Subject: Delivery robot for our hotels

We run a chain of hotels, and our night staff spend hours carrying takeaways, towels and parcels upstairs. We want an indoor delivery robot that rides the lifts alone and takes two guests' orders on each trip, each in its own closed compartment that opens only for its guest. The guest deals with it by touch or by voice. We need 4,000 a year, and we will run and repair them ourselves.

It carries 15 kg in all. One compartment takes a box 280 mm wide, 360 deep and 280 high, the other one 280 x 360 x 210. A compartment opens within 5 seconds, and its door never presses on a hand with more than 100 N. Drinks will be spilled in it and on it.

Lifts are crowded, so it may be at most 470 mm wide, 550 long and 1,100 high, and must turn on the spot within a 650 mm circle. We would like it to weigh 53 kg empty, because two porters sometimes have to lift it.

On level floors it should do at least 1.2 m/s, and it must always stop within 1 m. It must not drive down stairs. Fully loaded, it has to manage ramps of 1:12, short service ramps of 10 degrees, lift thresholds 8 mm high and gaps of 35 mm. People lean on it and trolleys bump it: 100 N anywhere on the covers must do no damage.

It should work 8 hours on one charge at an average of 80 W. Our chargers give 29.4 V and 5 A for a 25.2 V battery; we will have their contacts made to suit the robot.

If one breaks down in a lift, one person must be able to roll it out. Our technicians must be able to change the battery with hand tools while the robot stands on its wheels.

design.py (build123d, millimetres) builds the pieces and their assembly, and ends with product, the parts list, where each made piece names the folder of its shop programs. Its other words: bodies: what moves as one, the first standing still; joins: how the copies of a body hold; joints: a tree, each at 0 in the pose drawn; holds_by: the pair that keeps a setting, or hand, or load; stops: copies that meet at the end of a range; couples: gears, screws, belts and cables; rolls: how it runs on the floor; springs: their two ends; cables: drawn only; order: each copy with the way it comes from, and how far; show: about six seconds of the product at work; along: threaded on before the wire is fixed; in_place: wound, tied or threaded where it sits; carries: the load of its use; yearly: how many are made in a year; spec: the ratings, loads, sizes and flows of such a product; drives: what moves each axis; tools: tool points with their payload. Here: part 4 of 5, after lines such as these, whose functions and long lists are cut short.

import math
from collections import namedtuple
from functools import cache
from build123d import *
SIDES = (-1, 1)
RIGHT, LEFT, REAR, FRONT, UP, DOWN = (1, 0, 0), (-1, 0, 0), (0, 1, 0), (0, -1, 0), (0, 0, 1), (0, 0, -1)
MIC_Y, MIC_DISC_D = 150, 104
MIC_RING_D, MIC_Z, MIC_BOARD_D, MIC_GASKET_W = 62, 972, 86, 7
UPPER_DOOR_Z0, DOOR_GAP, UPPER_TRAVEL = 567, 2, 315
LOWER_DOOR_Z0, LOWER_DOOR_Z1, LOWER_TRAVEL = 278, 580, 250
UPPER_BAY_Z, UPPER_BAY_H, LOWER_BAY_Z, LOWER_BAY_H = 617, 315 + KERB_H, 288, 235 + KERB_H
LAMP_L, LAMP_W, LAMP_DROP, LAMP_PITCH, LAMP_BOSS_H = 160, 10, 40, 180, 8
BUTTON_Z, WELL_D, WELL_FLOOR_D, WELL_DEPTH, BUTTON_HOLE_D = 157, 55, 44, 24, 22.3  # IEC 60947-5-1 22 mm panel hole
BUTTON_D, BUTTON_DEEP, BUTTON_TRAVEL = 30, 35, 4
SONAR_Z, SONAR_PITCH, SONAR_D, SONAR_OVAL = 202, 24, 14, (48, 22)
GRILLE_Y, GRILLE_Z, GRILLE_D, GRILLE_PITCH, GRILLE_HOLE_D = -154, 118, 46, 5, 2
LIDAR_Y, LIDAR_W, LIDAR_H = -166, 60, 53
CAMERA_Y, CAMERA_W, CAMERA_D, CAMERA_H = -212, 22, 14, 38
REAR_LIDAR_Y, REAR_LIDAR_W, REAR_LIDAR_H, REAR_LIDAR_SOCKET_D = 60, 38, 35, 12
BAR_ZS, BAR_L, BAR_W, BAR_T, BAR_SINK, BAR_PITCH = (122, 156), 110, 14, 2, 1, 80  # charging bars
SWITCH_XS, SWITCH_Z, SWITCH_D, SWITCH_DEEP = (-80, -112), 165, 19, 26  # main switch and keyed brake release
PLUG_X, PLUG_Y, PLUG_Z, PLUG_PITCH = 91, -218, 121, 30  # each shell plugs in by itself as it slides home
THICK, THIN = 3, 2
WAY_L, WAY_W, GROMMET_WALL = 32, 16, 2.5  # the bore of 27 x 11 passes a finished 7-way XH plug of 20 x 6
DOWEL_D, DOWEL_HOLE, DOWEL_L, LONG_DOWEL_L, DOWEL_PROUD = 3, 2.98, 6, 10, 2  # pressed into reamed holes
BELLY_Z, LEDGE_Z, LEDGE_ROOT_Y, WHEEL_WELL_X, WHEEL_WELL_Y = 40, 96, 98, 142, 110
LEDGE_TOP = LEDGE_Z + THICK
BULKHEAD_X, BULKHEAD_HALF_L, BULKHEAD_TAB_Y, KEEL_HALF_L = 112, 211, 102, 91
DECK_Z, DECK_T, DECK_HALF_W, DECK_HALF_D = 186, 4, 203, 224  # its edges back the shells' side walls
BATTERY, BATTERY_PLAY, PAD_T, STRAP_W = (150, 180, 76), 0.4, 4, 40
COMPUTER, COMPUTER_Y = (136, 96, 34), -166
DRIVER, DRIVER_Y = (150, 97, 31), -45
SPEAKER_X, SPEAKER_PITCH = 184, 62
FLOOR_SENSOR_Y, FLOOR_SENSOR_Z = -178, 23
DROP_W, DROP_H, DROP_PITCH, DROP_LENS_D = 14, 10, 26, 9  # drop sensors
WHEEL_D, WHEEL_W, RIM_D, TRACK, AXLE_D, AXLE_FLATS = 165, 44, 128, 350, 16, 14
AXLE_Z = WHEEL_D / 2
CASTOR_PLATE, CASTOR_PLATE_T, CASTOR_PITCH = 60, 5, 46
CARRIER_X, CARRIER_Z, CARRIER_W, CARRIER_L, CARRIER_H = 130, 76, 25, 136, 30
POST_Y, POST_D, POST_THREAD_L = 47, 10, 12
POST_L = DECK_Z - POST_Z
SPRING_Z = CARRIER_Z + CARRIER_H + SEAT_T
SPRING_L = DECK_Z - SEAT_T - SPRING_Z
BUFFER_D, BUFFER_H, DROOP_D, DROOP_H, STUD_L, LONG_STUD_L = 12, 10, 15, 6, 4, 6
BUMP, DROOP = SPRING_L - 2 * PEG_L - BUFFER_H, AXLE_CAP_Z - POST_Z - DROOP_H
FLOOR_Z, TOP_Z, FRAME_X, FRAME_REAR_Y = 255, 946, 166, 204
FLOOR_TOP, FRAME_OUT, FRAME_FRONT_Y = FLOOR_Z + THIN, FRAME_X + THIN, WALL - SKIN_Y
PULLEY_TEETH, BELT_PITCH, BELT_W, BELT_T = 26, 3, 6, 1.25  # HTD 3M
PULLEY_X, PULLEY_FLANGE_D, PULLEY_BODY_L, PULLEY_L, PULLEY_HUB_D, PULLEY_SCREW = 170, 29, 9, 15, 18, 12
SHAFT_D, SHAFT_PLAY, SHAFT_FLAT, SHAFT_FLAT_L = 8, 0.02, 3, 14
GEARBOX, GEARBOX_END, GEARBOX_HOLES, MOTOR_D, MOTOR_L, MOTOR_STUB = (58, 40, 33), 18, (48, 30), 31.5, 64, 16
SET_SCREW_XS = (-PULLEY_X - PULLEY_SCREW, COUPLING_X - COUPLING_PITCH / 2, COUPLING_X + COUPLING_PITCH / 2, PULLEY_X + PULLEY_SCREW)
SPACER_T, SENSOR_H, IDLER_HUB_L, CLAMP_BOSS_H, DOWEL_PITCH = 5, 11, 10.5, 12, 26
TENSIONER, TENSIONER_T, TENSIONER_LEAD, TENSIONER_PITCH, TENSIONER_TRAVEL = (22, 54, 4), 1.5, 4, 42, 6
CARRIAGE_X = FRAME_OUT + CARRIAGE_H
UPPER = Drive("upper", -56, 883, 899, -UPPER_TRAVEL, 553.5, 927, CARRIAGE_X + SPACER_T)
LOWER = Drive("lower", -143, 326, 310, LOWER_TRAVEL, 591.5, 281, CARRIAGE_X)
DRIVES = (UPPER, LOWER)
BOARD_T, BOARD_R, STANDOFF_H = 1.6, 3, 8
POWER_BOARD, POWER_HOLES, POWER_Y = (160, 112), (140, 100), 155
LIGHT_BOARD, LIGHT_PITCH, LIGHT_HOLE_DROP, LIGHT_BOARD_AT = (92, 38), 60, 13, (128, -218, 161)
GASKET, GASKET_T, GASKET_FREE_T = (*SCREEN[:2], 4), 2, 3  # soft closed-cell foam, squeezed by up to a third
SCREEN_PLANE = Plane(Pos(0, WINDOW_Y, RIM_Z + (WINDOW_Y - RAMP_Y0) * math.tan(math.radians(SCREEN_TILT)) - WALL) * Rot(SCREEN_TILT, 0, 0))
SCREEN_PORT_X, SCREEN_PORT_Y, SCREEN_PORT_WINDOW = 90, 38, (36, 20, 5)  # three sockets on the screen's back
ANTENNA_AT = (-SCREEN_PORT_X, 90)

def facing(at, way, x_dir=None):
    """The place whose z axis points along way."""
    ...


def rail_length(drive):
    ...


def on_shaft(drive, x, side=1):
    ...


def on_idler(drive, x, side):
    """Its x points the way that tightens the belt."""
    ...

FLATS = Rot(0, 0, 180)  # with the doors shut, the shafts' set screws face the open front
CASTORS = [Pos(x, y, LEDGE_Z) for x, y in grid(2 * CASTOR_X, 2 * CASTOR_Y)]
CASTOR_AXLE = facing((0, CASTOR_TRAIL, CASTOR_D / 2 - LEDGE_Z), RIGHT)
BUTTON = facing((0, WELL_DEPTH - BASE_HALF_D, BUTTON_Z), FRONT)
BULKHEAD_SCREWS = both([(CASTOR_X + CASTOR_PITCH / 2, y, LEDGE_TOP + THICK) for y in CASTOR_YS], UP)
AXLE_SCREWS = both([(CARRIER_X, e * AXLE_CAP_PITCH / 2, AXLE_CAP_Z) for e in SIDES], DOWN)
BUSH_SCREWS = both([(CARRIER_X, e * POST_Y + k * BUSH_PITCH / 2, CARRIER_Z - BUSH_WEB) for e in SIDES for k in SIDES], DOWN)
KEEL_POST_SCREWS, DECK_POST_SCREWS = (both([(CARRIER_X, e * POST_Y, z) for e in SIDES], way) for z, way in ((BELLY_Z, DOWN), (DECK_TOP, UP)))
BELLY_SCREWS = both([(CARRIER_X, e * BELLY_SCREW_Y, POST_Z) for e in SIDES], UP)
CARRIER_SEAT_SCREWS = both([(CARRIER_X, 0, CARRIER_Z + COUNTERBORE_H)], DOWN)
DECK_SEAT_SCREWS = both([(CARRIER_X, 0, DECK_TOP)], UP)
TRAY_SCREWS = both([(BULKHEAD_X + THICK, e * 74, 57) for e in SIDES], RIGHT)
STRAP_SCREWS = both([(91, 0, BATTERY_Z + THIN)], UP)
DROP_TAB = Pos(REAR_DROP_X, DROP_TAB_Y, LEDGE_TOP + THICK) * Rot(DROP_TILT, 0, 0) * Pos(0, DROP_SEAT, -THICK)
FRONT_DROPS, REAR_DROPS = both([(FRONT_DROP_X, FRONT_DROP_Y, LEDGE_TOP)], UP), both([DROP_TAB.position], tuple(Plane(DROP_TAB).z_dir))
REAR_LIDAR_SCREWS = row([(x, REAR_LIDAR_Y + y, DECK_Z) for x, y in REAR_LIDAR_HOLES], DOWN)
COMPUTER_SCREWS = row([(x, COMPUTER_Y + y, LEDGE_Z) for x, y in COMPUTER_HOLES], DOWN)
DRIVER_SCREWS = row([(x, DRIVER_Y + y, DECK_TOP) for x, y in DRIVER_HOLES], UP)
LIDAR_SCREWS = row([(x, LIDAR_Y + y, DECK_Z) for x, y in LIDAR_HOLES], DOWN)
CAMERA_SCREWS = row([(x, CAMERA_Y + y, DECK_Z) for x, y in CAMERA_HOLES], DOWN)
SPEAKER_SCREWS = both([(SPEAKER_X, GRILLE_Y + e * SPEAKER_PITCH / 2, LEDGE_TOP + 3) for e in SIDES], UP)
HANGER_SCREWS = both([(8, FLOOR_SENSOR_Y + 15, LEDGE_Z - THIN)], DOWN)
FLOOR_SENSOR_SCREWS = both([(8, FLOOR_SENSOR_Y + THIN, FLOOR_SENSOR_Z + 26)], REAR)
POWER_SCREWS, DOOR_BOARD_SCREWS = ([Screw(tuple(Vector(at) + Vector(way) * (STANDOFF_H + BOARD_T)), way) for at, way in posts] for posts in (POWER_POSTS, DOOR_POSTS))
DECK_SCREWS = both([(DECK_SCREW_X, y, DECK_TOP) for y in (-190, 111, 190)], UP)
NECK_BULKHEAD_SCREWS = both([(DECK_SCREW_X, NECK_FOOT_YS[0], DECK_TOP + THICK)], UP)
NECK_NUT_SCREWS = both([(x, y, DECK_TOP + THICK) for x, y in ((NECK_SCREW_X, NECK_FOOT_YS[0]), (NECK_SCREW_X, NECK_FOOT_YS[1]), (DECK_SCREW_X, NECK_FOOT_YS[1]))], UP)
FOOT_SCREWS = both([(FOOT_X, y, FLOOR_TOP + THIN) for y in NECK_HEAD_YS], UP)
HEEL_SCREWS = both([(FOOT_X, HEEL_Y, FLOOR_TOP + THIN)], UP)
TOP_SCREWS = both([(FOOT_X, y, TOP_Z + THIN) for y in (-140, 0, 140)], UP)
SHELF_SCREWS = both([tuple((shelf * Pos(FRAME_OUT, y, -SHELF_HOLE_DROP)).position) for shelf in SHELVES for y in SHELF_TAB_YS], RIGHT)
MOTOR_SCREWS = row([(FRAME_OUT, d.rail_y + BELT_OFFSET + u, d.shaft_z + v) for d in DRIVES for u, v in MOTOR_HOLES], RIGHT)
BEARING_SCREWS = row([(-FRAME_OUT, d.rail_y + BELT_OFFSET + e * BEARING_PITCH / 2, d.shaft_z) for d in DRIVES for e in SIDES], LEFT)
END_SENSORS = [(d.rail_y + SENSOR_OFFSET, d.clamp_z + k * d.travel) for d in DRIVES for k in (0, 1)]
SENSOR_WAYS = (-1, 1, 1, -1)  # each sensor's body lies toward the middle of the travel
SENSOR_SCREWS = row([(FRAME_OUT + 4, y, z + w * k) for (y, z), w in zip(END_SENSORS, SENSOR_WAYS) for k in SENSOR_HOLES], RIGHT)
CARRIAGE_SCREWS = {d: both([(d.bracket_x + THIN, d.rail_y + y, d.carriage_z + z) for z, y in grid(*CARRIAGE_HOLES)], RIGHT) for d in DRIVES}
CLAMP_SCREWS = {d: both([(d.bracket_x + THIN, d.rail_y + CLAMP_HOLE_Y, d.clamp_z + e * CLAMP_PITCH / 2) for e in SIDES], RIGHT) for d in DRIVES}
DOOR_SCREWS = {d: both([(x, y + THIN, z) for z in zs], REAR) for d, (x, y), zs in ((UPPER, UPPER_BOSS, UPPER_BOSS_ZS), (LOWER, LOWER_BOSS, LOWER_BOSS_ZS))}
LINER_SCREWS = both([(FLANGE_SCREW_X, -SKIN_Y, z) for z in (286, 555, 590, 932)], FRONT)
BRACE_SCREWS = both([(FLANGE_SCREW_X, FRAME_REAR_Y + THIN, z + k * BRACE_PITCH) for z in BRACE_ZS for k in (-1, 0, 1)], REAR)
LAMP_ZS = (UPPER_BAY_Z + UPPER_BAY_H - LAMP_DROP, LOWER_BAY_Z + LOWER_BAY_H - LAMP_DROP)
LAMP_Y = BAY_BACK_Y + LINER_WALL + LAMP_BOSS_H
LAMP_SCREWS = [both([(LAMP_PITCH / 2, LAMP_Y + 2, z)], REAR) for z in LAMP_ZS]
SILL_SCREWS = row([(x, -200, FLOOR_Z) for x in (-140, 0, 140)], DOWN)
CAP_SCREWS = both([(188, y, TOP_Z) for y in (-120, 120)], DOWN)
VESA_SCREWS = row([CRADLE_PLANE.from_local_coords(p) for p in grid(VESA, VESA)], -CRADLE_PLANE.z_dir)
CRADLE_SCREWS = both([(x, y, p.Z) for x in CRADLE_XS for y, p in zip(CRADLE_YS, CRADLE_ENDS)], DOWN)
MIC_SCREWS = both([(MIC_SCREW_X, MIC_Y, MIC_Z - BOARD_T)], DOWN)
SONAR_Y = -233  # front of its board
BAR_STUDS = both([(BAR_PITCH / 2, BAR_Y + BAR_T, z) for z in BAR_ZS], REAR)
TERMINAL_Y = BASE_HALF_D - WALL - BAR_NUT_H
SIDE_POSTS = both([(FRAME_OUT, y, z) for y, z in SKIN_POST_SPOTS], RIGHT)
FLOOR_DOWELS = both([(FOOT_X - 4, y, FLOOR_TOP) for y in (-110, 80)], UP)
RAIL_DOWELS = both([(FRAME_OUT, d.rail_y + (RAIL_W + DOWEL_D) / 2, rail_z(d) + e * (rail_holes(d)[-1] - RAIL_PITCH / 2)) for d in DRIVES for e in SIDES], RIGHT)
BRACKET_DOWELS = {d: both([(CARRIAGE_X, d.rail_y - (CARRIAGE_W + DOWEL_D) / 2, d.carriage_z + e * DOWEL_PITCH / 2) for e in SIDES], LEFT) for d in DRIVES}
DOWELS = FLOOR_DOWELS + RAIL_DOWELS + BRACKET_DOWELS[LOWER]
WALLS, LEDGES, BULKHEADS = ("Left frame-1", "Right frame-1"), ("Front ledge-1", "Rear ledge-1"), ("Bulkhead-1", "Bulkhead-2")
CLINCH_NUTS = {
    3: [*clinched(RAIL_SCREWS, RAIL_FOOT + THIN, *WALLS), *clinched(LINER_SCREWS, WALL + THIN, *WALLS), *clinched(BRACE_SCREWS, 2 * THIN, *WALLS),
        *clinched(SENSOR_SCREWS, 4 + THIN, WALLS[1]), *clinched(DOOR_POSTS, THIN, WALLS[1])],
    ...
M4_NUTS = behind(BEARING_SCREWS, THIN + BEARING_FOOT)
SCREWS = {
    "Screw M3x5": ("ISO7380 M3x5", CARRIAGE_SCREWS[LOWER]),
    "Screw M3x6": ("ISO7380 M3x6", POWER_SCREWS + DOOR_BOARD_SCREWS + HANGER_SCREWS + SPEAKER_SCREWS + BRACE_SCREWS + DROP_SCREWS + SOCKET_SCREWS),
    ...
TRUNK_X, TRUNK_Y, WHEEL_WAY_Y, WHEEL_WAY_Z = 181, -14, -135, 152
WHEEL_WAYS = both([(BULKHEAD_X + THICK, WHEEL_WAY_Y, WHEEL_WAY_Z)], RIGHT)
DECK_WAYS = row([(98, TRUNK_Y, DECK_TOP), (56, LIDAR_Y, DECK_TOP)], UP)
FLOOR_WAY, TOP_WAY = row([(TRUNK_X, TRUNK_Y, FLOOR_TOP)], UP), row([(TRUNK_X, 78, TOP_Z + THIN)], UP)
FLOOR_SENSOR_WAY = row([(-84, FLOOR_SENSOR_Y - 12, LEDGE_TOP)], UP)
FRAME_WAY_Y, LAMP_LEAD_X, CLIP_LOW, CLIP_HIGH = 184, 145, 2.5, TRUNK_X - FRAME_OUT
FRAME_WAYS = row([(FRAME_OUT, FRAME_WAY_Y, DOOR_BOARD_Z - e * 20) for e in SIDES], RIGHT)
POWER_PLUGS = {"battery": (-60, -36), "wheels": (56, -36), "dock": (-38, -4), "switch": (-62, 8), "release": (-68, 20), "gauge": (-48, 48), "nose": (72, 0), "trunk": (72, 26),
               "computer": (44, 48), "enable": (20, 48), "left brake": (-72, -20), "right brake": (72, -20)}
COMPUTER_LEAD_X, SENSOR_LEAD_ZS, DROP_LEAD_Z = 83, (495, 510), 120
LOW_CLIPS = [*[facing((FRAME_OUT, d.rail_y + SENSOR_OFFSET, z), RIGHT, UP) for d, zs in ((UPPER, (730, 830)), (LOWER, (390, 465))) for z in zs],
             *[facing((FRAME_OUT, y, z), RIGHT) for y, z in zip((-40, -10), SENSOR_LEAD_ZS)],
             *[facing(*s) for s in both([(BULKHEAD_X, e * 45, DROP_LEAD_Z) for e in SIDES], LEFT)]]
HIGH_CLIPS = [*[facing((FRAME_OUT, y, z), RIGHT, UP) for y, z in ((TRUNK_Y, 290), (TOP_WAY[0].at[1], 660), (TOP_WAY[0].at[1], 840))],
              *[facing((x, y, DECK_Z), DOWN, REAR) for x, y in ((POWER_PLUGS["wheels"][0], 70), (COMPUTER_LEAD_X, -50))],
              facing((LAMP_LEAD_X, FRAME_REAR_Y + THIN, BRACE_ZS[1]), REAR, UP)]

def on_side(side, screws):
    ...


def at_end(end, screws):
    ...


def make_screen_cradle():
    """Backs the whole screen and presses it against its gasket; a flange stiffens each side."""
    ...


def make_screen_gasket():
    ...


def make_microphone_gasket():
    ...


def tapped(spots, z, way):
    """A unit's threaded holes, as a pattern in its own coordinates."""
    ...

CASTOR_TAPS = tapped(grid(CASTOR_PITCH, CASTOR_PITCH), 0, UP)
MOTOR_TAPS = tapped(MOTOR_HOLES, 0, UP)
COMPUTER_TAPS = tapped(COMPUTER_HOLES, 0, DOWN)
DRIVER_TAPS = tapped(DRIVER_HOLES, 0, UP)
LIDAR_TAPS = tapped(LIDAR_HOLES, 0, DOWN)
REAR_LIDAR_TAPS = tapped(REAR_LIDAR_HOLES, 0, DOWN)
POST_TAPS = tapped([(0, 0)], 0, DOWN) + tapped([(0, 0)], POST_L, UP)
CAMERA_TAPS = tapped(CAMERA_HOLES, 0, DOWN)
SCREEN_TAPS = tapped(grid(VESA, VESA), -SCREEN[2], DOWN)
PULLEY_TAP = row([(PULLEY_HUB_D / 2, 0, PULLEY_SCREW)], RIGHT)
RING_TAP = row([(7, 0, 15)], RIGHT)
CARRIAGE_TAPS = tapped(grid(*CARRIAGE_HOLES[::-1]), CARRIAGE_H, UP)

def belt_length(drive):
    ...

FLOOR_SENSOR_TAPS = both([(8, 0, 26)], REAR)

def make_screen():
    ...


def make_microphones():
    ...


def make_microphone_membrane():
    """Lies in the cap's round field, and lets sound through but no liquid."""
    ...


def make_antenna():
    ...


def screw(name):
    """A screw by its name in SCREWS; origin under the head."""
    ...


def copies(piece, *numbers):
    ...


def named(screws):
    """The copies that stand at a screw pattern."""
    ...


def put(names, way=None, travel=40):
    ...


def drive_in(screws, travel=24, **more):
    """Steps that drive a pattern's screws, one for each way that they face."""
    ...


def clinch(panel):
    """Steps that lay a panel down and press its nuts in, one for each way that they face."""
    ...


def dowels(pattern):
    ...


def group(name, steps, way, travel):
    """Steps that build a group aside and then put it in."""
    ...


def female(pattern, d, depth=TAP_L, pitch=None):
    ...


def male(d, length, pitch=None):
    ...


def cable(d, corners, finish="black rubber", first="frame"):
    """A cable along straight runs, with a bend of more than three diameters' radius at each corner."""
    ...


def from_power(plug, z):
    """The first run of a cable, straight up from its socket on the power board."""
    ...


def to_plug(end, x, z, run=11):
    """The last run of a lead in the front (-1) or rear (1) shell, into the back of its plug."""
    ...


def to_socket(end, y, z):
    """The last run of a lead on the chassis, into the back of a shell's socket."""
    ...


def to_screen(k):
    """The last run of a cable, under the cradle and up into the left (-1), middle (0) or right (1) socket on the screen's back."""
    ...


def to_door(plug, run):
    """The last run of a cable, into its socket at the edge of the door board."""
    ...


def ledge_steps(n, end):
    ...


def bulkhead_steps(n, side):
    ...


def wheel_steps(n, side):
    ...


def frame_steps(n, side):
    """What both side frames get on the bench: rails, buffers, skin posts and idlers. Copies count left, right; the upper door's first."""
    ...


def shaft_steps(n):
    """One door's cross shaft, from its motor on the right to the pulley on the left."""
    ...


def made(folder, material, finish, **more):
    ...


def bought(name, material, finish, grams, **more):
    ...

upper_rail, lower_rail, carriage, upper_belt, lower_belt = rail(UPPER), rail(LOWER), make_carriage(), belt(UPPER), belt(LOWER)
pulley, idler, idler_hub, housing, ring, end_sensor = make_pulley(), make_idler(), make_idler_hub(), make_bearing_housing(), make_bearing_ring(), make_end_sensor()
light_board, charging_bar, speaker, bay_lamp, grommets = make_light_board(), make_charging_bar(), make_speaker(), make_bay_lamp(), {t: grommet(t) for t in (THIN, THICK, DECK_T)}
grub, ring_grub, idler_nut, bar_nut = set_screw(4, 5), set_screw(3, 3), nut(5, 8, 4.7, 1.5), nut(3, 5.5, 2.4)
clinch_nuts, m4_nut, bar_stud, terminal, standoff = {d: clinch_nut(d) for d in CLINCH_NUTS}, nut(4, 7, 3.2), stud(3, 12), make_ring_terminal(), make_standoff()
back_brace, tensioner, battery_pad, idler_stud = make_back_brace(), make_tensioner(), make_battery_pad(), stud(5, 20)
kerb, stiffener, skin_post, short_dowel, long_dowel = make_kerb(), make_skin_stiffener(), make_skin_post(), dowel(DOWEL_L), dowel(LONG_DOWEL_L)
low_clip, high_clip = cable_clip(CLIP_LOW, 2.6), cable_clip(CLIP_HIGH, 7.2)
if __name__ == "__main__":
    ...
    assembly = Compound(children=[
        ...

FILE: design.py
        *[on_shaft(d, x) * FLATS * facing((SHAFT_FLAT + 5, 0, 0), RIGHT) * grub for d in DRIVES for x in SET_SCREW_XS],  # Set screw
        *[on_idler(d, FRAME_OUT, s) * tensioner for d in DRIVES for s in SIDES],  # Tensioner
        *[on_idler(d, FRAME_OUT, s) * idler_stud for d in DRIVES for s in SIDES],  # Idler stud
        *[on_idler(d, FRAME_OUT + TENSIONER_T, s) * idler_hub for d in DRIVES for s in SIDES],  # Idler hub
        *[on_idler(d, PULLEY_X, s) * idler for d in DRIVES for s in SIDES],  # Idler
        *[on_idler(d, FRAME_OUT + TENSIONER_T + IDLER_HUB_L, s) * idler_nut for d in DRIVES for s in SIDES],  # Idler nut
        *[on_shaft(UPPER, s * (PULLEY_X + PULLEY_BODY_L / 2)) * upper_belt for s in SIDES],  # Upper belt
        *[on_shaft(LOWER, s * (PULLEY_X + PULLEY_BODY_L / 2)) * lower_belt for s in SIDES],  # Lower belt
        *[facing((FRAME_OUT, y, z), RIGHT, (0, 0, way)) * end_sensor for (y, z), way in zip(END_SENSORS, SENSOR_WAYS)],  # End sensor
        *[facing((0, LAMP_Y, z), FRONT) * bay_lamp for z in LAMP_ZS],  # Bay lamp
        Location(SCREEN_PLANE.offset(-GASKET_FREE_T)) * make_screen_gasket(),  # Screen gasket-1
        Location(SCREEN_PLANE.offset(-GASKET_T)) * make_screen(),  # Screen-1
        Location() * make_screen_cradle(),  # Screen cradle-1
        Location((0, MIC_Y, MIC_Z)) * make_microphones(),  # Microphones-1
        Location((0, MIC_Y, MIC_Z)) * make_microphone_gasket(),  # Microphone gasket-1
        Location() * make_microphone_membrane(),  # Microphone membrane-1
        Location((*ANTENNA_AT, TOP_Z + THIN)) * make_antenna(),  # Antenna-1
        *[facing(*s) * grommets[THIN] for s in FLOOR_WAY + TOP_WAY + FRAME_WAYS],  # Grommet 2
        *[facing(*s) * grommets[THICK] for s in WHEEL_WAYS + FLOOR_SENSOR_WAY],  # Grommet 3
        *[facing(*s) * grommets[DECK_T] for s in DECK_WAYS],  # Grommet 4
        *[place * low_clip for place in LOW_CLIPS],  # Low cable clip
        *[place * high_clip for place in HIGH_CLIPS],  # High cable clip
        *[facing(*s) * clinch_nuts[3] for s, _ in CLINCH_NUTS[3]],  # Clinch nut M3
        *[facing(*s) * clinch_nuts[4] for s, _ in CLINCH_NUTS[4]],  # Clinch nut M4
        *[facing(*s) * clinch_nuts[5] for s, _ in CLINCH_NUTS[5]],  # Clinch nut M5
        *[facing(*s) * m4_nut for s in M4_NUTS],  # Nut M4
        *[facing(*s) * Pos(0, 0, DOWEL_PROUD - DOWEL_L) * short_dowel for s in DOWELS],  # Dowel
        *[facing(*s) * Pos(0, 0, DOWEL_PROUD - LONG_DOWEL_L) * long_dowel for s in BRACKET_DOWELS[UPPER]],  # Long dowel
        *[facing(*s) * screw("Screw M3x5") for s in SCREWS["Screw M3x5"][1]],  # Screw M3x5
        *[facing(*s) * screw("Screw M3x6") for s in SCREWS["Screw M3x6"][1]],  # Screw M3x6
        *[facing(*s) * screw("Screw M3x8") for s in SCREWS["Screw M3x8"][1]],  # Screw M3x8
        *[facing(*s) * screw("Screw M3x10") for s in SCREWS["Screw M3x10"][1]],  # Screw M3x10
        *[facing(*s) * screw("Screw M4x6") for s in SCREWS["Screw M4x6"][1]],  # Screw M4x6
        *[facing(*s) * screw("Screw M4x8") for s in SCREWS["Screw M4x8"][1]],  # Screw M4x8
        *[facing(*s) * screw("Screw M4x10") for s in SCREWS["Screw M4x10"][1]],  # Screw M4x10
        *[facing(*s) * screw("Screw M5x8") for s in SCREWS["Screw M5x8"][1]],  # Screw M5x8
        *[facing(*s) * screw("Screw M5x10") for s in SCREWS["Screw M5x10"][1]],  # Screw M5x10
        *[facing(*s) * screw("Screw M5x12") for s in SCREWS["Screw M5x12"][1]],  # Screw M5x12
        *[facing(*s) * screw("Socket screw M3x8") for s in SCREWS["Socket screw M3x8"][1]],  # Socket screw M3x8
        *[facing(*s) * screw("Socket screw M4x12") for s in SCREWS["Socket screw M4x12"][1]],  # Socket screw M4x12
        *[facing(*s) * screw("Socket screw M4x20") for s in SCREWS["Socket screw M4x20"][1]],  # Socket screw M4x20
        *[facing(*s) * screw("Socket screw M6x25") for s in SCREWS["Socket screw M6x25"][1]],  # Socket screw M6x25
        *[facing(*s) * screw("Tapping screw") for s in SCREWS["Tapping screw"][1]],  # Tapping screw
        *[facing(*s) * screw("Long tapping screw") for s in SCREWS["Long tapping screw"][1]],  # Long tapping screw
    ])

WHITE, BLACK, ZINC = "#f0efec plastic", "black plastic", "zinc steel"
HUB = "hub servo motor 6.5 inch, 24 V 200 W, 5 N m rated, 15 N m peak, direct drive, two sealed ball bearings, 1024-line encoder, spring-applied brake 24 V 6 W, 6.5 N m"
CASTOR = "twin-wheel castor 75 for guided vehicles, offset 15, ball-race swivel, tapped plate 60 x 60, 75 kg"
GEARMOTOR = "worm gear motor 24 V 100 rpm, 0.65 N m, 58 x 40, two 8 mm shafts, Hall encoder"
IDLER = "idler pulley HTD 3M, 26 teeth, 6 mm belt, on two ball bearings"
FLANGE_UNIT = "oval flanged bearing unit KFL08, shaft 8"
STOP = "emergency stop button 22 mm, 30 mm low head, twist release, 2 NC, 3 A"
PUSH = "latching push switch 19 mm, 36 V 5 A"
RELEASE = "panel key switch 19 mm, 2 positions, key comes out only when off, 1 NO and 1 NC, 36 V 1 A"
GUIDES = {d: f"profile rail and carriage miniature 12, long carriage, {rail_length(d)} long, 3.72 kN" for d in DRIVES}
HANDS = ((1, -1, "left"), (2, 1, "right"))
DOORS = ((1, UPPER, "Upper"), (2, LOWER, "Lower"))
COMPUTER_TOP, DRIVER_Z, SENSOR_LEAD_X = LEDGE_TOP + COMPUTER[2], DECK_Z - CLIP_HIGH, FRAME_OUT + CLIP_LOW
LAMP_LEAD_Y, LAMP_LEAD_ZS = FRAME_REAR_Y + THIN + CLIP_HIGH, [way.at[2] for way in FRAME_WAYS]
COMPUTER_SIDE, PORT_Y, DRIVER_BACK, PACK_LEAD_Z = COMPUTER[0] / 2, -126, DRIVER_Y + DRIVER[1] / 2, 105
DROP_PORT = (DROP_TAB * Pos(-DROP_W / 2, 0, DROP_H - 3)).position
AXLE_END_X, SHELL_LEAD_Y, BARREL = CARRIER_X - CARRIER_W / 2 - 7, 233, (-BAR_PITCH / 2 - 15, TERMINAL_Y - 2.5)

product = {
    "name": "Hotel delivery robot",
    "yearly": 4000,
    "pieces": {
        **{name: made(name.lower().replace(" ", "_"), "PC-ABS", WHITE) for name in ("Cap", "Upper door", "Lower door", "Front shell", "Rear shell")},
        **{name: made(name.lower().replace(" ", "_"), "ABS", WHITE) for name in ("Side skin", "Rear skin", "Sill", "Upper liner", "Lower liner", "Kerb")},
        **{name: made(name.lower().replace(" ", "_"), "PC", "#bfe2ff plastic") for name in ("Left lens", "Right lens")},
        # Panels with clinch nuts or dowels are cut from galvanised sheet, so that no coat closes their holes
        **{name: made(name.lower().replace(" ", "_"), "galvanised steel DX51D", ZINC)
           for name in ("Front ledge", "Rear ledge", "Left frame", "Right frame", "Bulkhead", "Neck beam", "Body floor", "Back brace", "Battery tray", "Wheel guard")},
        "Sensor hanger": made("sensor_hanger", "steel DC01", "black paint"),
        **{name: made(name.lower().replace(" ", "_"), "mild steel S235", "black paint") for name in ("Belly plate", "Upper left bracket", "Upper right bracket", "Lower left bracket", "Lower right bracket")},
        **{name: made(name.lower().replace(" ", "_"), "steel DC01", ZINC) for name in ("Battery strap", "Battery hatch")},
        **{name: made(name.lower().replace(" ", "_"), "aluminium 5052-H32", "aluminium") for name in ("Deck", "Shelf", "Top plate", "Screen cradle")},
        "Tensioner": made("tensioner", "mild steel S235", ZINC),
        "Axle cap": made("axle_cap", "mild steel S235", ZINC),
        "Bracket spacer": made("bracket_spacer", "mild steel S235", ZINC),
        "Charging bar": made("charging_bar", "brass C260", "nickel"),
        "Wheel carrier": made("wheel_carrier", "aluminium 6061-T6", "aluminium"),
        "Skin stiffener": made("skin_stiffener", "mild steel S235", ZINC),
        "Spring seat": made("spring_seat", "aluminium 6061-T6", "aluminium"),
        "Wheel spring": made("wheel_spring", "spring steel", "blackened steel"),
        "Cross shaft": made("cross_shaft", "stainless steel 303", "stainless steel"),
        "Coupling": made("coupling", "aluminium 6061-T6", "aluminium"),
        "Belt clamp": made("belt_clamp", "acetal (POM)", BLACK),
        "Battery pad": made("battery_pad", "foam", "black rubber"),
        "Microphone gasket": made("microphone_gasket", "foam", "black rubber"),
        "Screen gasket": made("screen_gasket", "foam", "black rubber"),
        **{name: made(name.lower().replace(" ", "_"), "FR4", "green plastic") for name in ("Power board", "Door board", "Light board")},
        "Hub stator": bought(HUB, "steel", "steel", 1900),
        "Hub rotor": bought(HUB, "aluminium", "dark grey paint", 1100),
        "Tyre": bought(HUB, "rubber", "black rubber", 400),
        "Castor plate": bought(CASTOR, "steel", ZINC, 190, threads=female(CASTOR_TAPS, 5, CASTOR_PLATE_T)),
        "Castor fork": bought(CASTOR, "pa6", BLACK, 100),
        "Castor wheels": bought(CASTOR, "pa6", BLACK, 190),
        "Ball bush": bought("linear ball bush LMH10LUU, 10 x 19 x 55, oval flange", "bearing steel", "steel", 85),
        "Guide post": bought(f"hardened and ground linear shaft 10 h6 x {POST_L}, both ends tapped M5", "hardened shaft steel", "ground steel", 84, threads=female(POST_TAPS, 5, POST_THREAD_L)),
        "Skin post": bought("nylon pillar M4 x 30 with a 4 mm stud", "pa6", "white plastic", 2, threads=male(4, STUD_L)),
        "Buffer": bought("rubber buffer 12 x 10 with M4 stud", "rubber", "black rubber", 3, threads=male(4, STUD_L)),
        "Droop buffer": bought("rubber buffer 15 x 6 with M4 stud", "rubber", "black rubber", 5, threads=male(4, LONG_STUD_L)),
        **{f"Grommet {t}": bought(f"oval rubber grommet for a {WAY_L} x {WAY_W} hole in a {t} mm panel", "rubber", "black rubber", 2) for t in (THIN, THICK, DECK_T)},
        **{f"{door} rail": bought(GUIDES[d], "bearing steel", "ground steel", round(0.65 * rail_length(d))) for _, d, door in DOORS},
        **{f"{door} carriage": bought(GUIDES[d], "bearing steel", "ground steel", 54, threads=female(CARRIAGE_TAPS, 3, 3.5)) for _, d, door in DOORS},
        **{f"{door} belt": bought(f"endless timing belt HTD {belt_length(d):g}-3M, 6 wide", "rubber", "black rubber", 12, flexible=True) for _, d, door in DOORS},
        "Door motor": bought(GEARMOTOR, "zinc alloy", "zinc alloy", 400, threads=female(MOTOR_TAPS, 4)),
        "Door motor shaft": bought(GEARMOTOR, "steel", "steel", 26),
        "Pulley": bought("timing pulley HTD 3M, 26 teeth, 6 mm belt, bore 8", "aluminium", "aluminium", 14, threads=female(PULLEY_TAP, 4, 5)),
        "Idler": bought(IDLER, "aluminium", "aluminium", 12),
        "Idler hub": bought(IDLER, "steel", "steel", 6),
        "Bearing housing": bought(FLANGE_UNIT, "zinc alloy", "zinc alloy", 28),
        "Bearing ring": bought(FLANGE_UNIT, "bearing steel", "steel", 12, threads=female(RING_TAP, 3, 3)),
        "End sensor": bought("flat inductive proximity sensor 12 V, NPN, 4 mm range", "pbt", "orange plastic", 6),
        "Battery": bought("lithium-ion battery pack 7S10P 25.2 V 35 Ah, 40 A, with protection board, thermistor, charge switch and gauge on CAN", "abs", "blue plastic", 4200),  # 70 nested cells of 49 g, board and case
        "Computer": bought("fanless navigation computer 12 V 15 W with inertial sensor, CAN, amplifier, Wi-Fi", "aluminium", "dark grey paint", 550, threads=female(COMPUTER_TAPS, 4)),
        "Wheel driver": bought("two-channel hub servo driver 24 V, 15 A rated and 30 A peak a channel, CAN, enable input with quick stop, isolated brake output", "aluminium", "black paint", 420, threads=female(DRIVER_TAPS, 4)),
        "Lidar": bought("2D lidar 12 V 3 W, 25 m", "pc", BLACK, 170, threads=female(LIDAR_TAPS, 3)),
        "Rear lidar": bought("2D lidar 5 V 1 W, 12 m", "pc", BLACK, 50, threads=female(REAR_LIDAR_TAPS, 3)),
        "Camera": bought("depth camera module, 100 x 75 degrees, 4 m, USB, 5 V 1.5 W", "pc", BLACK, 30, threads=female(CAMERA_TAPS, 3)),
        "Drop sensor": bought("time-of-flight drop sensor 5 V, 15 degree beam, 1 m", "abs", BLACK, 5),
        "Shell plug": bought("blind-mate drawer connector, 12 poles of 5 A, plug with ears", "pbt", BLACK, 6),
        "Shell socket": bought("blind-mate drawer connector, 12 poles of 5 A, socket with floating contacts and a foot", "pbt", BLACK, 9),
        "Sonar": bought("ultrasonic range sensor, two 14 mm transducers, 5 V", "abs", "dark grey plastic", 15),
        "Floor sensor": bought("infrared drop sensor 5 V", "abs", BLACK, 20, threads=female(FLOOR_SENSOR_TAPS, 3)),
        "Speaker": bought("boxed loudspeaker 4 ohm 3 W", "abs", BLACK, 60),
        "Stop button": bought(STOP, "pa6", "grey plastic", 24, threads=male(22, BUTTON_DEEP, 1.5)),
        "Stop head": bought(STOP, "pa6", "#c8323c plastic", 9),
        "Stop nut": bought(STOP, "pa6", "grey plastic", 3, threads=female(tapped([(0, 0)], 0, DOWN), 22, 5, 1.5)),
        "Main switch": bought(PUSH, "stainless steel", "stainless steel", 22, threads=male(SWITCH_D, SWITCH_DEEP, 1)),
        "Switch nut": bought(PUSH, "brass", "nickel", 8, threads=female(tapped([(0, 0)], 0, DOWN), SWITCH_D, 5, 1)),
        "Release switch": bought(RELEASE, "stainless steel", "stainless steel", 22, threads=male(SWITCH_D, SWITCH_DEEP, 1)),
        "Release nut": bought(RELEASE, "brass", "nickel", 8, threads=female(tapped([(0, 0)], 0, DOWN), SWITCH_D, 5, 1)),
        "Screen": bought("touchscreen computer 10 inch, 12 V 8 W, Wi-Fi and 4G, VESA 75", "glass", "#58b0f5 plastic", 650, threads=female(SCREEN_TAPS, 4)),
        "Microphones": bought("six-microphone ring array, USB, 5 V", "FR4", "green plastic", 25),
        "Microphone membrane": bought("self-adhesive waterproof acoustic membrane 102, polyurethane film on white polyester mesh", "pet", WHITE, 2),
        "Antenna": bought("self-adhesive Wi-Fi and 4G puck antenna", "abs", BLACK, 35),
        "Bay lamp": bought("LED bar lamp 12 V 1 W", "pc", "white plastic", 30),
        "Standoff": bought("brass board pillar M3 x 8 with a 6 mm stud", "brass", "brass", 1.7, threads=male(3, 6) + female(tapped([(0, 0)], STANDOFF_H, UP), 3, 6)),
        "Low cable clip": bought("self-adhesive cable clip for 2.5 mm", "pa6", "white plastic", 0.4),
        "High cable clip": bought("self-adhesive stand-off cable clip for up to 7 mm", "pa6", "white plastic", 0.7),
        "Ring terminal": bought("crimp ring terminal M3, 1.5 mm2", "copper", "tin", 1),
        "Set screw": {"bought": "ISO4026 M4x5"},
        "Ring screw": {"bought": "ISO4026 M3x3"},
        "Idler nut": {"bought": "ISO7040 M5"},
        "Bar stud": {"bought": "STUD M3x12"},
        "Bar nut": {"bought": "ISO4032 M3"},
        "Nut M4": {"bought": "ISO4032 M4"},
        "Wave washer": {"bought": "DIN137 M3"},
        "Dowel": {"bought": f"ISO2338 {DOWEL_D}x{DOWEL_L}"},
        "Long dowel": {"bought": f"ISO2338 {DOWEL_D}x{LONG_DOWEL_L}"},
        "Idler stud": {"bought": "STUD M5x20"},
        **{f"Clinch nut M{d}": {"bought": f"CLINCH M{d}"} for d in CLINCH_NUTS},
        **{name: {"bought": size} for name, (size, _) in SCREWS.items()},
    },
    "bodies": {
        "frame": ["Front ledge-1"],
        **{f"{hand} carrier": [f"Wheel carrier-{n}", f"Axle cap-{n}", f"Hub stator-{n}", f"Spring seat-{n}", *copies("Ball bush", 2 * n - 1, 2 * n),
                               *named(on_side(s, AXLE_SCREWS + CARRIER_SEAT_SCREWS + BUSH_SCREWS))] for n, s, hand in HANDS},
        **{f"{hand} wheel": [f"Hub rotor-{n}", f"Tyre-{n}"] for n, _, hand in HANDS},
        **{f"castor fork {n}": [f"Castor fork-{n}"] for n in range(1, 5)},
        **{f"castor wheels {n}": [f"Castor wheels-{n}"] for n in range(1, 5)},
        **{f"{d.name} door": [f"{door} door-1", f"{door} left bracket-1", f"{door} right bracket-1", *copies(f"{door} carriage", 1, 2), *copies("Belt clamp", 2 * n - 1, 2 * n),
                              *(copies("Bracket spacer", 1, 2) + copies("Long dowel", 1, 2, 3, 4) if d is UPPER else dowels(BRACKET_DOWELS[d])),
                              *named(CARRIAGE_SCREWS[d] + CLAMP_SCREWS[d] + DOOR_SCREWS[d])] for n, d, door in DOORS},
        **{f"{d.name} shaft": [f"Door motor shaft-{n}", f"Coupling-{n}", f"Cross shaft-{n}", f"Bearing ring-{n}", f"Ring screw-{n}",
                               *copies("Pulley", 2 * n - 1, 2 * n), *copies("Set screw", *range(4 * n - 3, 4 * n + 1))] for n, d, _ in DOORS},
        **{f"{d.name} {hand} idler": [f"Idler-{2 * n - 2 + k}"] for n, d, _ in DOORS for k, _, hand in HANDS},
        "stop head": ["Stop head-1"],
    },

    "joins": [
        *[[pin, "Body floor-1", "press"] for pin in dowels(FLOOR_DOWELS)],
        *[[pin, WALLS[n - 1], "press"] for n, s, _ in HANDS for pin in dowels(on_side(s, RAIL_DOWELS))],
        *[[pin, f"Lower {hand} bracket-1", "press"] for _, s, hand in HANDS for pin in dowels(on_side(s, BRACKET_DOWELS[LOWER]))],
        *[[pin, f"Upper {hand} bracket-1", "press"] for n, _, hand in HANDS for pin in copies("Long dowel", 2 * n - 1, 2 * n)],
        *[[f"Long dowel-{2 * n - 1}", f"Bracket spacer-{n}", "press"] for n, _, _ in HANDS],
        # Nuts and studs are clinched: the sheet flows into a groove under their knurl
        *[[f"Clinch nut M{d}-{k}", panel, "press"] for d, nuts in CLINCH_NUTS.items() for k, (_, panel) in enumerate(nuts, 1)],
        *[[f"Idler stud-{k}", f"Tensioner-{k}", "press"] for k in range(1, 5)],
        *[[f"Bar stud-{k + 1}", f"Charging bar-{k % 2 + 1}", "press"] for k in range(len(BAR_STUDS))],
        *[[f"Grommet {k}", panel, "snap"] for k, panel in (("2-1", "Body floor-1"), ("2-2", "Top plate-1"), ("2-3", WALLS[1]), ("2-4", WALLS[1]),
                                                          ("3-1", "Bulkhead-1"), ("3-2", "Bulkhead-2"), ("3-3", "Front ledge-1"), ("4-1", "Deck-1"), ("4-2", "Deck-1"))],
        ["Left lens-1", "Front shell-1", "glue"], ["Right lens-1", "Front shell-1", "glue"],
        ["Kerb-1", "Upper liner-1", "glue"], ["Kerb-2", "Lower liner-1", "glue"],
        *[[f"Skin stiffener-{n}", f"Side skin-{n}", "glue"] for n in (1, 2)],  # elastic polyurethane, along the front rib
        # These stick by their self-adhesive backs
        *[[f"Low cable clip-{k}", panel, "glue"] for k, panel in enumerate([WALLS[1]] * 6 + sorted(BULKHEADS * 2), 1)],
        *[[f"High cable clip-{k}", panel, "glue"] for k, panel in enumerate([WALLS[1]] * 3 + ["Deck-1"] * 2 + ["Back brace-2"], 1)],
        ["Battery pad-1", "Battery tray-1", "glue"], ["Battery pad-2", "Battery hatch-1", "glue"], ["Microphone membrane-1", "Cap-1", "glue"],
        ["Antenna-1", "Top plate-1", "glue"], ["Screen gasket-1", "Cap-1", "glue"], ["Microphone gasket-1", "Microphones-1", "glue"],
    ],
    "joints": [
        *[{"name": f"{hand} suspension", "type": "slide", "on": "frame", "moves": f"{hand} carrier", "at": [s * CARRIER_X, POST_Y, AXLE_Z], "axis": UP, "range": [-DROOP, BUMP]}
          for _, s, hand in HANDS],  # a wheel drops below the castors only over a hollow
        *[{"name": f"{hand} wheel", "type": "hinge", "on": f"{hand} carrier", "moves": f"{hand} wheel", "at": [s * TRACK / 2, 0, AXLE_Z], "axis": RIGHT} for _, s, hand in HANDS],
        *[{"name": f"castor swivel {n}", "type": "hinge", "on": "frame", "moves": f"castor fork {n}", "at": list((place * Pos(0, 0, -20)).position), "axis": UP} for n, place in enumerate(CASTORS, 1)],
        *[{"name": f"castor roll {n}", "type": "hinge", "on": f"castor fork {n}", "moves": f"castor wheels {n}", "at": list((place * CASTOR_AXLE).position), "axis": RIGHT} for n, place in enumerate(CASTORS, 1)],
        *[{"name": f"{d.name} door", "type": "slide", "on": "frame", "moves": f"{d.name} door", "at": [CARRIAGE_X, d.rail_y, d.carriage_z], "axis": UP if d.travel > 0 else DOWN, "range": [0, abs(d.travel)]} for d in DRIVES],
        *[{"name": f"{d.name} shaft", "type": "hinge", "on": "frame", "moves": f"{d.name} shaft", "at": list(on_shaft(d, FRAME_X).position), "axis": RIGHT} for d in DRIVES],
        *[{"name": f"{d.name} {hand} idler", "type": "hinge", "on": "frame", "moves": f"{d.name} {hand} idler", "at": list(on_idler(d, PULLEY_X, s).position), "axis": RIGHT} for d in DRIVES for _, s, hand in HANDS],
        {"name": "stop button", "type": "slide", "on": "frame", "moves": "stop head", "at": list(BUTTON.position), "axis": REAR, "range": [0, BUTTON_TRAVEL], "holds_by": ["Stop button-1", "Stop head-1"]},
    ],
    "stops": [
        *[{"joint": f"{hand} suspension", "at": BUMP, "between": [f"Spring seat-{n}", f"Buffer-{8 + n}"]} for n, _, hand in HANDS],
        *[{"joint": f"{hand} suspension", "at": -DROOP, "between": [f"Axle cap-{n}", f"Droop buffer-{n}"]} for n, _, hand in HANDS],
        {"joint": "upper door", "at": 0, "between": ["Upper carriage-1", "Buffer-2"]},
        {"joint": "upper door", "at": UPPER_TRAVEL, "between": ["Upper carriage-1", "Buffer-1"]},
        {"joint": "lower door", "at": 0, "between": ["Lower carriage-1", "Buffer-3"]},
        {"joint": "lower door", "at": LOWER_TRAVEL, "between": ["Lower carriage-1", "Buffer-4"]},
        {"joint": "stop button", "at": BUTTON_TRAVEL, "between": ["Stop head-1", "Stop button-1"]},
    ],
    "couples": [
        *[{"follows": f"{d.name} shaft", "drive": f"{d.name} door", "ratio": -math.copysign(360 / (PULLEY_TEETH * BELT_PITCH), d.travel), "between": [f"Pulley-{2 * n}", f"Belt clamp-{2 * n}"], "belt": f"{door} belt-2"} for n, d, door in DOORS],
        *[{"follows": f"{d.name} {hand} idler", "drive": f"{d.name} shaft", "between": [f"Idler-{2 * n - 2 + k}", f"Pulley-{2 * n - 2 + k}"], "belt": f"{door} belt-{k}"} for n, d, door in DOORS for k, _, hand in HANDS],
    ],
    "springs": [{"copy": f"Wheel spring-{n}", "from": [f"{hand} carrier", [s * CARRIER_X, 0, SPRING_Z]], "to": ["frame", [s * CARRIER_X, 0, SPRING_Z + SPRING_L]]} for n, s, hand in HANDS],
    "rolls": {"along": FRONT, "wheels": [*[[f"{hand} wheel", f"Tyre-{n}"] for n, _, hand in HANDS], *[[f"castor roll {n}", f"Castor wheels-{n}"] for n in range(1, 5)]]},
    "drives": [
        *[{"joint": f"{hand} wheel", "by": [f"Hub stator-{n}", f"Hub rotor-{n}"], "rated": 5, "peak": 15, "speed": 1044, "brake": True} for n, _, hand in HANDS],  # 174 rpm is 1.5 m/s
        *[{"joint": f"{d.name} door", "by": [f"Door motor-{n}", f"Door motor shaft-{n}"], "rated": 50, "peak": 55, "speed": 130} for n, d, _ in DOORS],  # 0.65 N m at 0.7 A on a pitch radius of 12.4; its bridge allows 0.78 A
    ],
    "tools": [{"on": "Upper liner-1", "at": [0, 0, UPPER_BAY_Z + 2], "payload_kg": 8.5}, {"on": "Lower liner-1", "at": [0, 0, LOWER_BAY_Z + 2], "payload_kg": 6.5}],  # 15 kg, shared by volume
    "carries": [{"on": ["Upper liner-1"], "newtons": 150}],
    # Rails
    #   battery  25.2 V, 40 A: pack -> power board; its gauge tells the computer charge, current and temperature on CAN, and switches the charge
    #   dock     29.4 V, 5 A: bars -> rear plug, two poles a bar -> 7 A fuse -> ideal diodes (transistors), so the pack fills up and the bars are dead off the dock; a divider tells the computer that they touch
    #   drive    25.2 V, 30 A: battery rail -> 35 A fuse -> stop relay -> wheel driver -> hub motors and encoders. Both hubs take 10 A at 5 N m and 1.5 m/s, and 30 A at 15 N m
    #   door     25.2 V, 1.6 A: drive rail -> 3 A fuse -> trunk -> the door board's two bridges -> door motors and encoders
    #   logic    25.2 V, 3 A: battery rail -> a 4 A fuse of its own -> main switch -> both wheel brakes (0.5 A), and a 12 V converter on each board
    #   12 V     3 A on the power board for computer, front lidar, light boards and stop circuit; 1.5 A on the door board for screen, lamps, end sensors and 3.3 V
    #   5 V, 2 A from the computer's ports for camera, rear lidar, sonar, floor sensor and drop sensors; 5 V from the screen for the microphones
    # Stop: the line RUN comes through both contacts of the button, the brake release's break contact, and a watchdog that opens 0.1 s after the computer's heartbeat stops.
    # It is wired to the wheel driver's enable input and to the door board, so no stop needs the computer. When it falls, the driver brakes at
    # 1.5 m/s2 (1 s and 0.75 m from 1.5 m/s) and a moving door backs off by 30 mm; a timer on the power board closes the wheel brakes after 1.1 s,
    # and opens the relay after 1.3 s. The drive rail is precharged before the relay closes, and is read back, so a welded contact bars the next start.
    # Brakes: the timer can open them only through the driver's brake output, which conducts while both hubs hold torque. So they stay shut
    # until the driver has started, and close at once on its trip, a blown fuse, a pulled plug or any loss of supply.
    # Release: the staff's key opens them for pushing. It is fed through the main switch and both contacts of the stop button, so either closes them again.
    # The computer parks the robot and shuts down at 10% of charge, which leaves 5 hours of release; a charger on the bars feeds it with a flat pack.
    # Slopes: the brakes, and the driver when it brakes, give 6.5 N m a wheel. That is 158 N, against 129 N for the loaded robot on 10 degrees, and leaves
    # the castors down. By its inertial sensor the computer keeps to 0.9 m/s on ramps up to 1:12, and to 0.5 m/s on steeper ones.
    # Doors: one whose pulses slow down reverses, and each runs its first and last 40 mm at 30 mm/s. Their worms lock themselves.
    # The camera finds a stair's edge and low things from 0.2 to 1.5 m ahead; the drop sensors back it up, and guard reversing at 0.3 m/s.
    # CAN: one bus to ISO 11898-2, ended by 120 ohms at the power board's gauge socket and at the door board's screen socket; no bought unit ends it.
    # Ground meets the chassis at one point: a plated hole of the power board, on its brass pillar.
    "cables": [
        *[cable(d, [*from_power(plug, z), *[(POWER_PLUGS[plug][0], *p) for p in ((y, z), (y, PACK_LEAD_Z), (BATTERY[1] / 2, PACK_LEAD_Z))]], finish)
          for plug, d, y, z, finish in (("battery", 7, 222, 180, "red plastic"), ("gauge", 3, 225, 156, "black rubber"))],  # battery: 2 x 4 mm2, and its gauge's CAN
        cable(7, [*from_power("wheels", DRIVER_Z), (POWER_PLUGS["wheels"][0], DRIVER_BACK, DRIVER_Z)], "red plastic"),  # drive rail to the wheel driver, 2 x 4 mm2
        cable(3, [*from_power("enable", DRIVER_Z), (POWER_PLUGS["enable"][0], DRIVER_BACK, DRIVER_Z)], "yellow plastic"),  # RUN to the wheel driver, and its brake output back
        *[cable(6, [(s * AXLE_END_X, 0, AXLE_Z - 2), (s * 88, 0, AXLE_Z - 2), (s * 88, -70, AXLE_Z - 2), (s * 88, -70, 132), (s * 45, -70, 132), (s * 45, -70, DECK_Z - DRIVER[2])],
                first=f"{hand} carrier") for _, s, hand in HANDS],  # hub motors: phases and encoder, in a loop to the wheel driver
        *[cable(2.5, [(s * AXLE_END_X, 0, AXLE_Z + 4), (s * 100, 0, AXLE_Z + 4), (s * 100, 70, AXLE_Z + 4), (s * 100, 70, 140), *from_power(f"{hand} brake", 152)[::-1]],
                first=f"{hand} carrier") for _, s, hand in HANDS],  # wheel brakes
        cable(6, [*from_power("computer", DRIVER_Z), (COMPUTER_LEAD_X, 60, DRIVER_Z), (COMPUTER_LEAD_X, PORT_Y, DRIVER_Z), (38, PORT_Y, DRIVER_Z), (38, PORT_Y, COMPUTER_TOP)]),  # computer: 12 V, CAN, watchdog, read-backs of RUN, drive rail and dock
        cable(4, [(-40, DRIVER_Y - DRIVER[1] / 2, DRIVER_Z), (-40, PORT_Y, DRIVER_Z), (-40, PORT_Y, COMPUTER_TOP)]),  # wheel driver's CAN
        cable(5, [*from_power("nose", 160), (POWER_PLUGS["nose"][0], 70, 160), (PLUG_X, 20, 138), (PLUG_X, -110, 138), *to_socket(-1, -150, 4)], "yellow plastic"),  # front socket: stop button and lights
        cable(2.5, [(COMPUTER_SIDE, -176, PLUG_Z - 5), *to_socket(-1, -176, -5)]),  # front socket: sonar
        cable(3, [(0, BUTTON.position.Y + BUTTON_DEEP, BUTTON_Z), (0, -173, BUTTON_Z), (42, -173, BUTTON_Z), (42, -SHELL_LEAD_Y, BUTTON_Z), (42, -SHELL_LEAD_Y, PLUG_Z), *to_plug(-1, -2, 0)], "yellow plastic"),  # stop button
        cable(2.5, [(22, SONAR_Y + 5, SONAR_Z + 6), (62, SONAR_Y + 5, SONAR_Z + 6), (62, -SHELL_LEAD_Y, PLUG_Z + 6), *to_plug(-1, -2, 6)]),  # sonar
        *[cable(2.5, [*[(s * LIGHT_BOARD_AT[0], LIGHT_BOARD_AT[1] + 5, z) for z in (LIGHT_BOARD_AT[2] - LIGHT_HOLE_DROP, PLUG_Z - 6)], (s * 112, -SHELL_LEAD_Y, PLUG_Z - 6), *to_plug(-1, 2 * s, -6)]) for s in SIDES],  # light boards
        *[cable(d, [*from_power(plug, 160), (-PLUG_X, POWER_Y + POWER_PLUGS[plug][1], 160), *to_socket(1, POWER_Y + POWER_PLUGS[plug][1], z)])
          for plug, d, z in (("dock", 5, -6), ("switch", 4, 0), ("release", 3, 6))],  # rear socket: charging bars, main switch, brake release
        cable(2.5, [(SWITCH_XS[0], SHELL_LEAD_Y, SWITCH_Z - SWITCH_D / 2), (SWITCH_XS[0], SHELL_LEAD_Y, PLUG_Z + 6), to_plug(1, 2, 6)[1]]),  # main switch
        cable(2.5, [(SWITCH_XS[1], SHELL_LEAD_Y, SWITCH_Z - SWITCH_D / 2), (SWITCH_XS[1], SHELL_LEAD_Y, PLUG_Z + 6), *to_plug(1, -2, 6)]),  # brake release
        cable(3, [(*BARREL, BAR_ZS[0]), *to_plug(1, 0, 0, 14)]),  # charging bars
        cable(3, [(*BARREL, BAR_ZS[1]), (-66, BARREL[1] - 3, BAR_ZS[1] - 2), (-66, SHELL_LEAD_Y - 2, PLUG_Z - 6), *to_plug(1, 0, -6, 12)], "red plastic"),
        *[cable(2.5, [(s * SPEAKER_X, WHEEL_WAY_Y, 2 * GRILLE_Z - LEDGE_TOP + 2), (s * SPEAKER_X, WHEEL_WAY_Y, WHEEL_WAY_Z), (s * 60, WHEEL_WAY_Y, WHEEL_WAY_Z), (s * 60, WHEEL_WAY_Y, COMPUTER_TOP)]) for s in SIDES],  # speakers
        cable(4, [(LIDAR_W / 2, LIDAR_Y + 4, 209), (DECK_WAYS[1].at[0], LIDAR_Y + 4, 209), (DECK_WAYS[1].at[0], LIDAR_Y + 4, COMPUTER_TOP)]),  # lidar
        cable(3, [(0, REAR_LIDAR_Y, DECK_Z - 2), (0, REAR_LIDAR_Y, 146), (3.5, PORT_Y, 146), (3.5, PORT_Y, COMPUTER_TOP)]),  # rear lidar
        cable(3, [(CAMERA_W / 2, CAMERA_Y, 206), (DECK_WAYS[1].at[0], CAMERA_Y, 206), (DECK_WAYS[1].at[0], LIDAR_Y - 4, 206), (DECK_WAYS[1].at[0], LIDAR_Y - 4, COMPUTER_TOP)]),  # camera
        cable(3, [(x, FLOOR_SENSOR_WAY[0].at[1], z) for x, z in ((0, FLOOR_SENSOR_Z + 33), (0, 82), (FLOOR_SENSOR_WAY[0].at[0], 82), (FLOOR_SENSOR_WAY[0].at[0], 118), (-COMPUTER_SIDE, 118))]),  # floor sensor
        *[cable(2.5, [(x, y, z + DROP_H), (x, y, DROP_LEAD_Z), (x, COMPUTER_Y - COMPUTER[1] / 2, DROP_LEAD_Z)]) for (x, y, z), _ in FRONT_DROPS],  # front drop sensors
        *[cable(2.5, [(s * DROP_PORT.X, DROP_PORT.Y, DROP_PORT.Z),
                      *[(s * (BULKHEAD_X - CLIP_LOW), y, z) for y, z in ((DROP_PORT.Y, DROP_PORT.Z), (LEDGE_ROOT_Y, DROP_LEAD_Z), (PORT_Y, DROP_LEAD_Z))], (s * COMPUTER_SIDE, PORT_Y, DROP_LEAD_Z)]) for s in SIDES],  # rear drop sensors
        cable(6, [*from_power("trunk", 168), (90, 100, 162), (DECK_WAYS[0].at[0], TRUNK_Y, 150), (DECK_WAYS[0].at[0], TRUNK_Y, 222), (TRUNK_X, TRUNK_Y, 222), (TRUNK_X, TRUNK_Y, 320), *to_door("trunk", 70)]),  # trunk: door rail, logic rail, CAN, RUN
        cable(5, [*to_screen(1)[::-1], *[(x, TOP_WAY[0].at[1], 968) for x in (SCREEN_PORT_X, TRUNK_X)], to_door("screen", 0)[1]]),  # screen: 12 V, CAN
        cable(3, [(0, MIC_Y - 15, MIC_Z - 4.5), (0, 90, MIC_Z - 4.5), *to_screen(0)]),  # microphones
        cable(3, [(ANTENNA_AT[0], ANTENNA_AT[1] - 24, TOP_Z + 7), *to_screen(-1)]),  # antenna
        *[cable(4, [(on_shaft(d, FRAME_X - GEARBOX[2] / 2) * Pos(GEARBOX[0] - GEARBOX_END + MOTOR_L, 0)).position, (FRAME_X - 22, to_door(f"{d.name} motor", 36)[0][1], to_door(f"{d.name} motor", 36)[0][2]), *to_door(f"{d.name} motor", 36)])
          for d in DRIVES],  # door motors with their encoders
        *[cable(3, [(LAMP_L / 2, LAMP_Y + 6.5, z), (LAMP_LEAD_X, LAMP_LEAD_Y, z), (LAMP_LEAD_X, LAMP_LEAD_Y, way), (LAMP_LEAD_X, FRAME_WAY_Y, way), (TRUNK_X, FRAME_WAY_Y, way), *to_door(f"{d.name} lamp", 10)])
          for d, z, way in zip(DRIVES, LAMP_ZS, LAMP_LEAD_ZS)],  # bay lamps
        cable(2.5, [(SENSOR_LEAD_X, END_SENSORS[0][0], END_SENSORS[0][1] - 25), (SENSOR_LEAD_X, END_SENSORS[0][0], 700), (SENSOR_LEAD_X + 3, 30, 650), *to_door("upper shut", 18)]),  # end sensors
        cable(2.5, [(SENSOR_LEAD_X + 3, END_SENSORS[1][0] + 4, END_SENSORS[1][1]), *to_door("upper open", 20)]),
        cable(2.5, [(SENSOR_LEAD_X, END_SENSORS[2][0], END_SENSORS[2][1] + 25), (SENSOR_LEAD_X, END_SENSORS[2][0], SENSOR_LEAD_ZS[0]), (SENSOR_LEAD_X, 20, SENSOR_LEAD_ZS[0]), *to_door("lower shut", 14)]),
        cable(2.5, [(SENSOR_LEAD_X, END_SENSORS[3][0], END_SENSORS[3][1] - 25), (SENSOR_LEAD_X, END_SENSORS[3][0], SENSOR_LEAD_ZS[1]), (SENSOR_LEAD_X, 14, SENSOR_LEAD_ZS[1]), *to_door("lower open", 16)]),
    ],
    # Screws and plain nuts in metal get medium thread-locker, but not those of the charging bars, the shells and the battery hatch.
    # An axle cap bridges its axle: its two screws are tightened in turn, to 5 N m and no more.
    "order": [
        *ledge_steps(1, -1), put("Grommet 3-3", UP),
        *group("floor sensor", [put("Sensor hanger-1"), put("Floor sensor-1", FRONT), *drive_in(FLOOR_SENSOR_SCREWS)], DOWN, 100), *drive_in(HANGER_SCREWS),
        put("Computer-1", UP, 60), *drive_in(COMPUTER_SCREWS),
        *[step for n, s, _ in HANDS for step in bulkhead_steps(n, s)],
        *group("rear end", [*ledge_steps(2, 1), put(copies("Standoff", *range(1, 7)), UP), put("Power board-1", UP, 60), *drive_in(POWER_SCREWS)], DOWN, 140), *drive_in(at_end(1, BULKHEAD_SCREWS)),
        *group("tray", [*clinch("Battery tray-1"), put("Battery pad-1", REAR, 200), put("Battery strap-1", UP, 90), *drive_in(STRAP_SCREWS)], DOWN, 130), *drive_in(TRAY_SCREWS),
        put("Belly plate-1", DOWN, 60), *drive_in(BELLY_SCREWS),
        *[step for n, s, _ in HANDS for step in wheel_steps(n, s)],
        put(copies("Speaker", 1, 2), UP, 100), *drive_in(SPEAKER_SCREWS), put(copies("Wheel spring", 1, 2), UP, 90),
        *group("deck", [*clinch("Deck-1"), put(copies("High cable clip", 4, 5), DOWN), put(copies("Grommet 4", 1, 2), UP), put("Wheel driver-1", DOWN), put(copies("Spring seat", 3, 4), DOWN),
                        *drive_in(DRIVER_SCREWS + DECK_SEAT_SCREWS), put(copies("Buffer", 9, 10), DOWN), put(["Lidar-1", "Rear lidar-1", "Camera-1"], UP), *drive_in(LIDAR_SCREWS + REAR_LIDAR_SCREWS + CAMERA_SCREWS)], UP, 80),
        *drive_in(DECK_SCREWS + DECK_POST_SCREWS), *[{"group": f"neck {n}", "steps": clinch(f"Neck beam-{n}")} for n in (1, 2)],
        {"put": ["@neck 1"], "path": [[0, 0, 5], [0, 25, 0], [0, 0, 70]]}, put("@neck 2", UP, 70), *drive_in(NECK_BULKHEAD_SCREWS + NECK_NUT_SCREWS),
        *group("floor", [*clinch("Body floor-1"), put(["Grommet 2-1", *dowels(FLOOR_DOWELS)], UP), put("Sill-1", UP), *drive_in(SILL_SCREWS)], UP, 40),
        *[{"group": f"idler {k}", "steps": [put(f"Tensioner-{k}"), put(f"Idler stud-{k}", (-s, 0, 0)), put([f"Idler hub-{k}", f"Idler-{k}"], (s, 0, 0)), put(f"Idler nut-{k}", (s, 0, 0))]} for k, s in enumerate(SIDES * 2, 1)],
        *group("right wall", [*clinch("Right frame-1"), *frame_steps(2, 1), *[put([f"Door motor-{n}", f"Door motor shaft-{n}"], LEFT) for n in (1, 2)], *drive_in(MOTOR_SCREWS),
                              put(copies("End sensor", 1, 2, 3, 4), RIGHT), *drive_in(SENSOR_SCREWS),
                              put([*copies("Grommet 2", 3, 4), *copies("Low cable clip", *range(1, 7)), *copies("High cable clip", 1, 2, 3)], RIGHT),
                              put(copies("Standoff", 7, 8, 9, 10), RIGHT), put("Door board-1", RIGHT), *drive_in(DOOR_BOARD_SCREWS)], UP, 40),
        *drive_in(on_side(1, FOOT_SCREWS + HEEL_SCREWS)), *[{"group": f"shelf {n}", "steps": clinch(f"Shelf-{n}")} for n in (1, 2)],
        *[{"put": [f"@shelf {n}"], "path": [[-5, 0, 0], [0, 0, 8], [-400, 0, 0]]} for n in (1, 2)], *drive_in(on_side(1, SHELF_SCREWS)),
        {"group": "left wall", "steps": [*clinch("Left frame-1"), *frame_steps(1, -1), *[put([f"Bearing housing-{n}", f"Bearing ring-{n}"], RIGHT) for n in (1, 2)],
                                         *drive_in(BEARING_SCREWS), put(copies("Nut M4", 1, 2, 3, 4), RIGHT)]},
        {"put": ["@left wall"], "path": [[-13, 0, 0], [0, 0, 6], [-7, 0, 0], [0, 420, 0]]},
        *drive_in(on_side(-1, FOOT_SCREWS + HEEL_SCREWS), 100), *drive_in(on_side(-1, SHELF_SCREWS)), *shaft_steps(1), *shaft_steps(2),
        {"put": copies("Upper belt", 1, 2) + copies("Lower belt", 1, 2), "in_place": "threaded"},  # rolled over the flanges from the side with the tensioners slack
        put(copies("Belt clamp", 1, 3), LEFT), put(copies("Belt clamp", 2, 4), RIGHT),
        *[step for n in (1, 2) for step in group(f"brace {n}", [*clinch(f"Back brace-{n}"), put(f"Skin post-{len(SIDE_POSTS) + n}", REAR)], REAR, 40)], *drive_in(BRACE_SCREWS), put("High cable clip-6", REAR),
        *group("top", [put("Top plate-1"), put(["Grommet 2-2", "Antenna-1"], UP)], UP, 60), *drive_in(TOP_SCREWS),
        *[step for n, d, door in DOORS for step in group(f"{d.name} bay", [put(f"{door} liner-1"), put(f"Kerb-{n}", UP), put(f"Bay lamp-{n}", REAR), *drive_in(LAMP_SCREWS[n - 1])], FRONT, 480)], *drive_in(LINER_SCREWS),
        {"group": "screen", "steps": [put("Screen-1"), put("Screen cradle-1", DOWN), *drive_in(VESA_SCREWS)]},
        {"group": "ears", "steps": [put("Microphones-1"), put("Microphone gasket-1", UP)]},
        *group("cap", [put("Cap-1"), put("Microphone membrane-1", UP), put("Screen gasket-1", DOWN, 100), put("@screen", DOWN, 100), put("@ears", DOWN, 80), *drive_in(CRADLE_SCREWS + MIC_SCREWS)], UP, 70),
        *drive_in(CAP_SCREWS, 55),
        *[{"group": f"lower {hand} bracket", "steps": [put(f"Lower {hand} bracket-1"), put(dowels(on_side(s, BRACKET_DOWELS[LOWER])), (s, 0, 0))]} for _, s, hand in HANDS],
        *[{"group": f"upper {hand} bracket", "steps": [put(f"Upper {hand} bracket-1"), put(f"Bracket spacer-{n}", (-s, 0, 0)), put(copies("Long dowel", 2 * n - 1, 2 * n), (s, 0, 0))]} for n, s, hand in HANDS],
        *group("lower leaf", [put("Lower door-1"), put("@lower left bracket", REAR), put("@lower right bracket", REAR), *drive_in(DOOR_SCREWS[LOWER])], FRONT, 180),
        *drive_in(CARRIAGE_SCREWS[LOWER] + CLAMP_SCREWS[LOWER]),
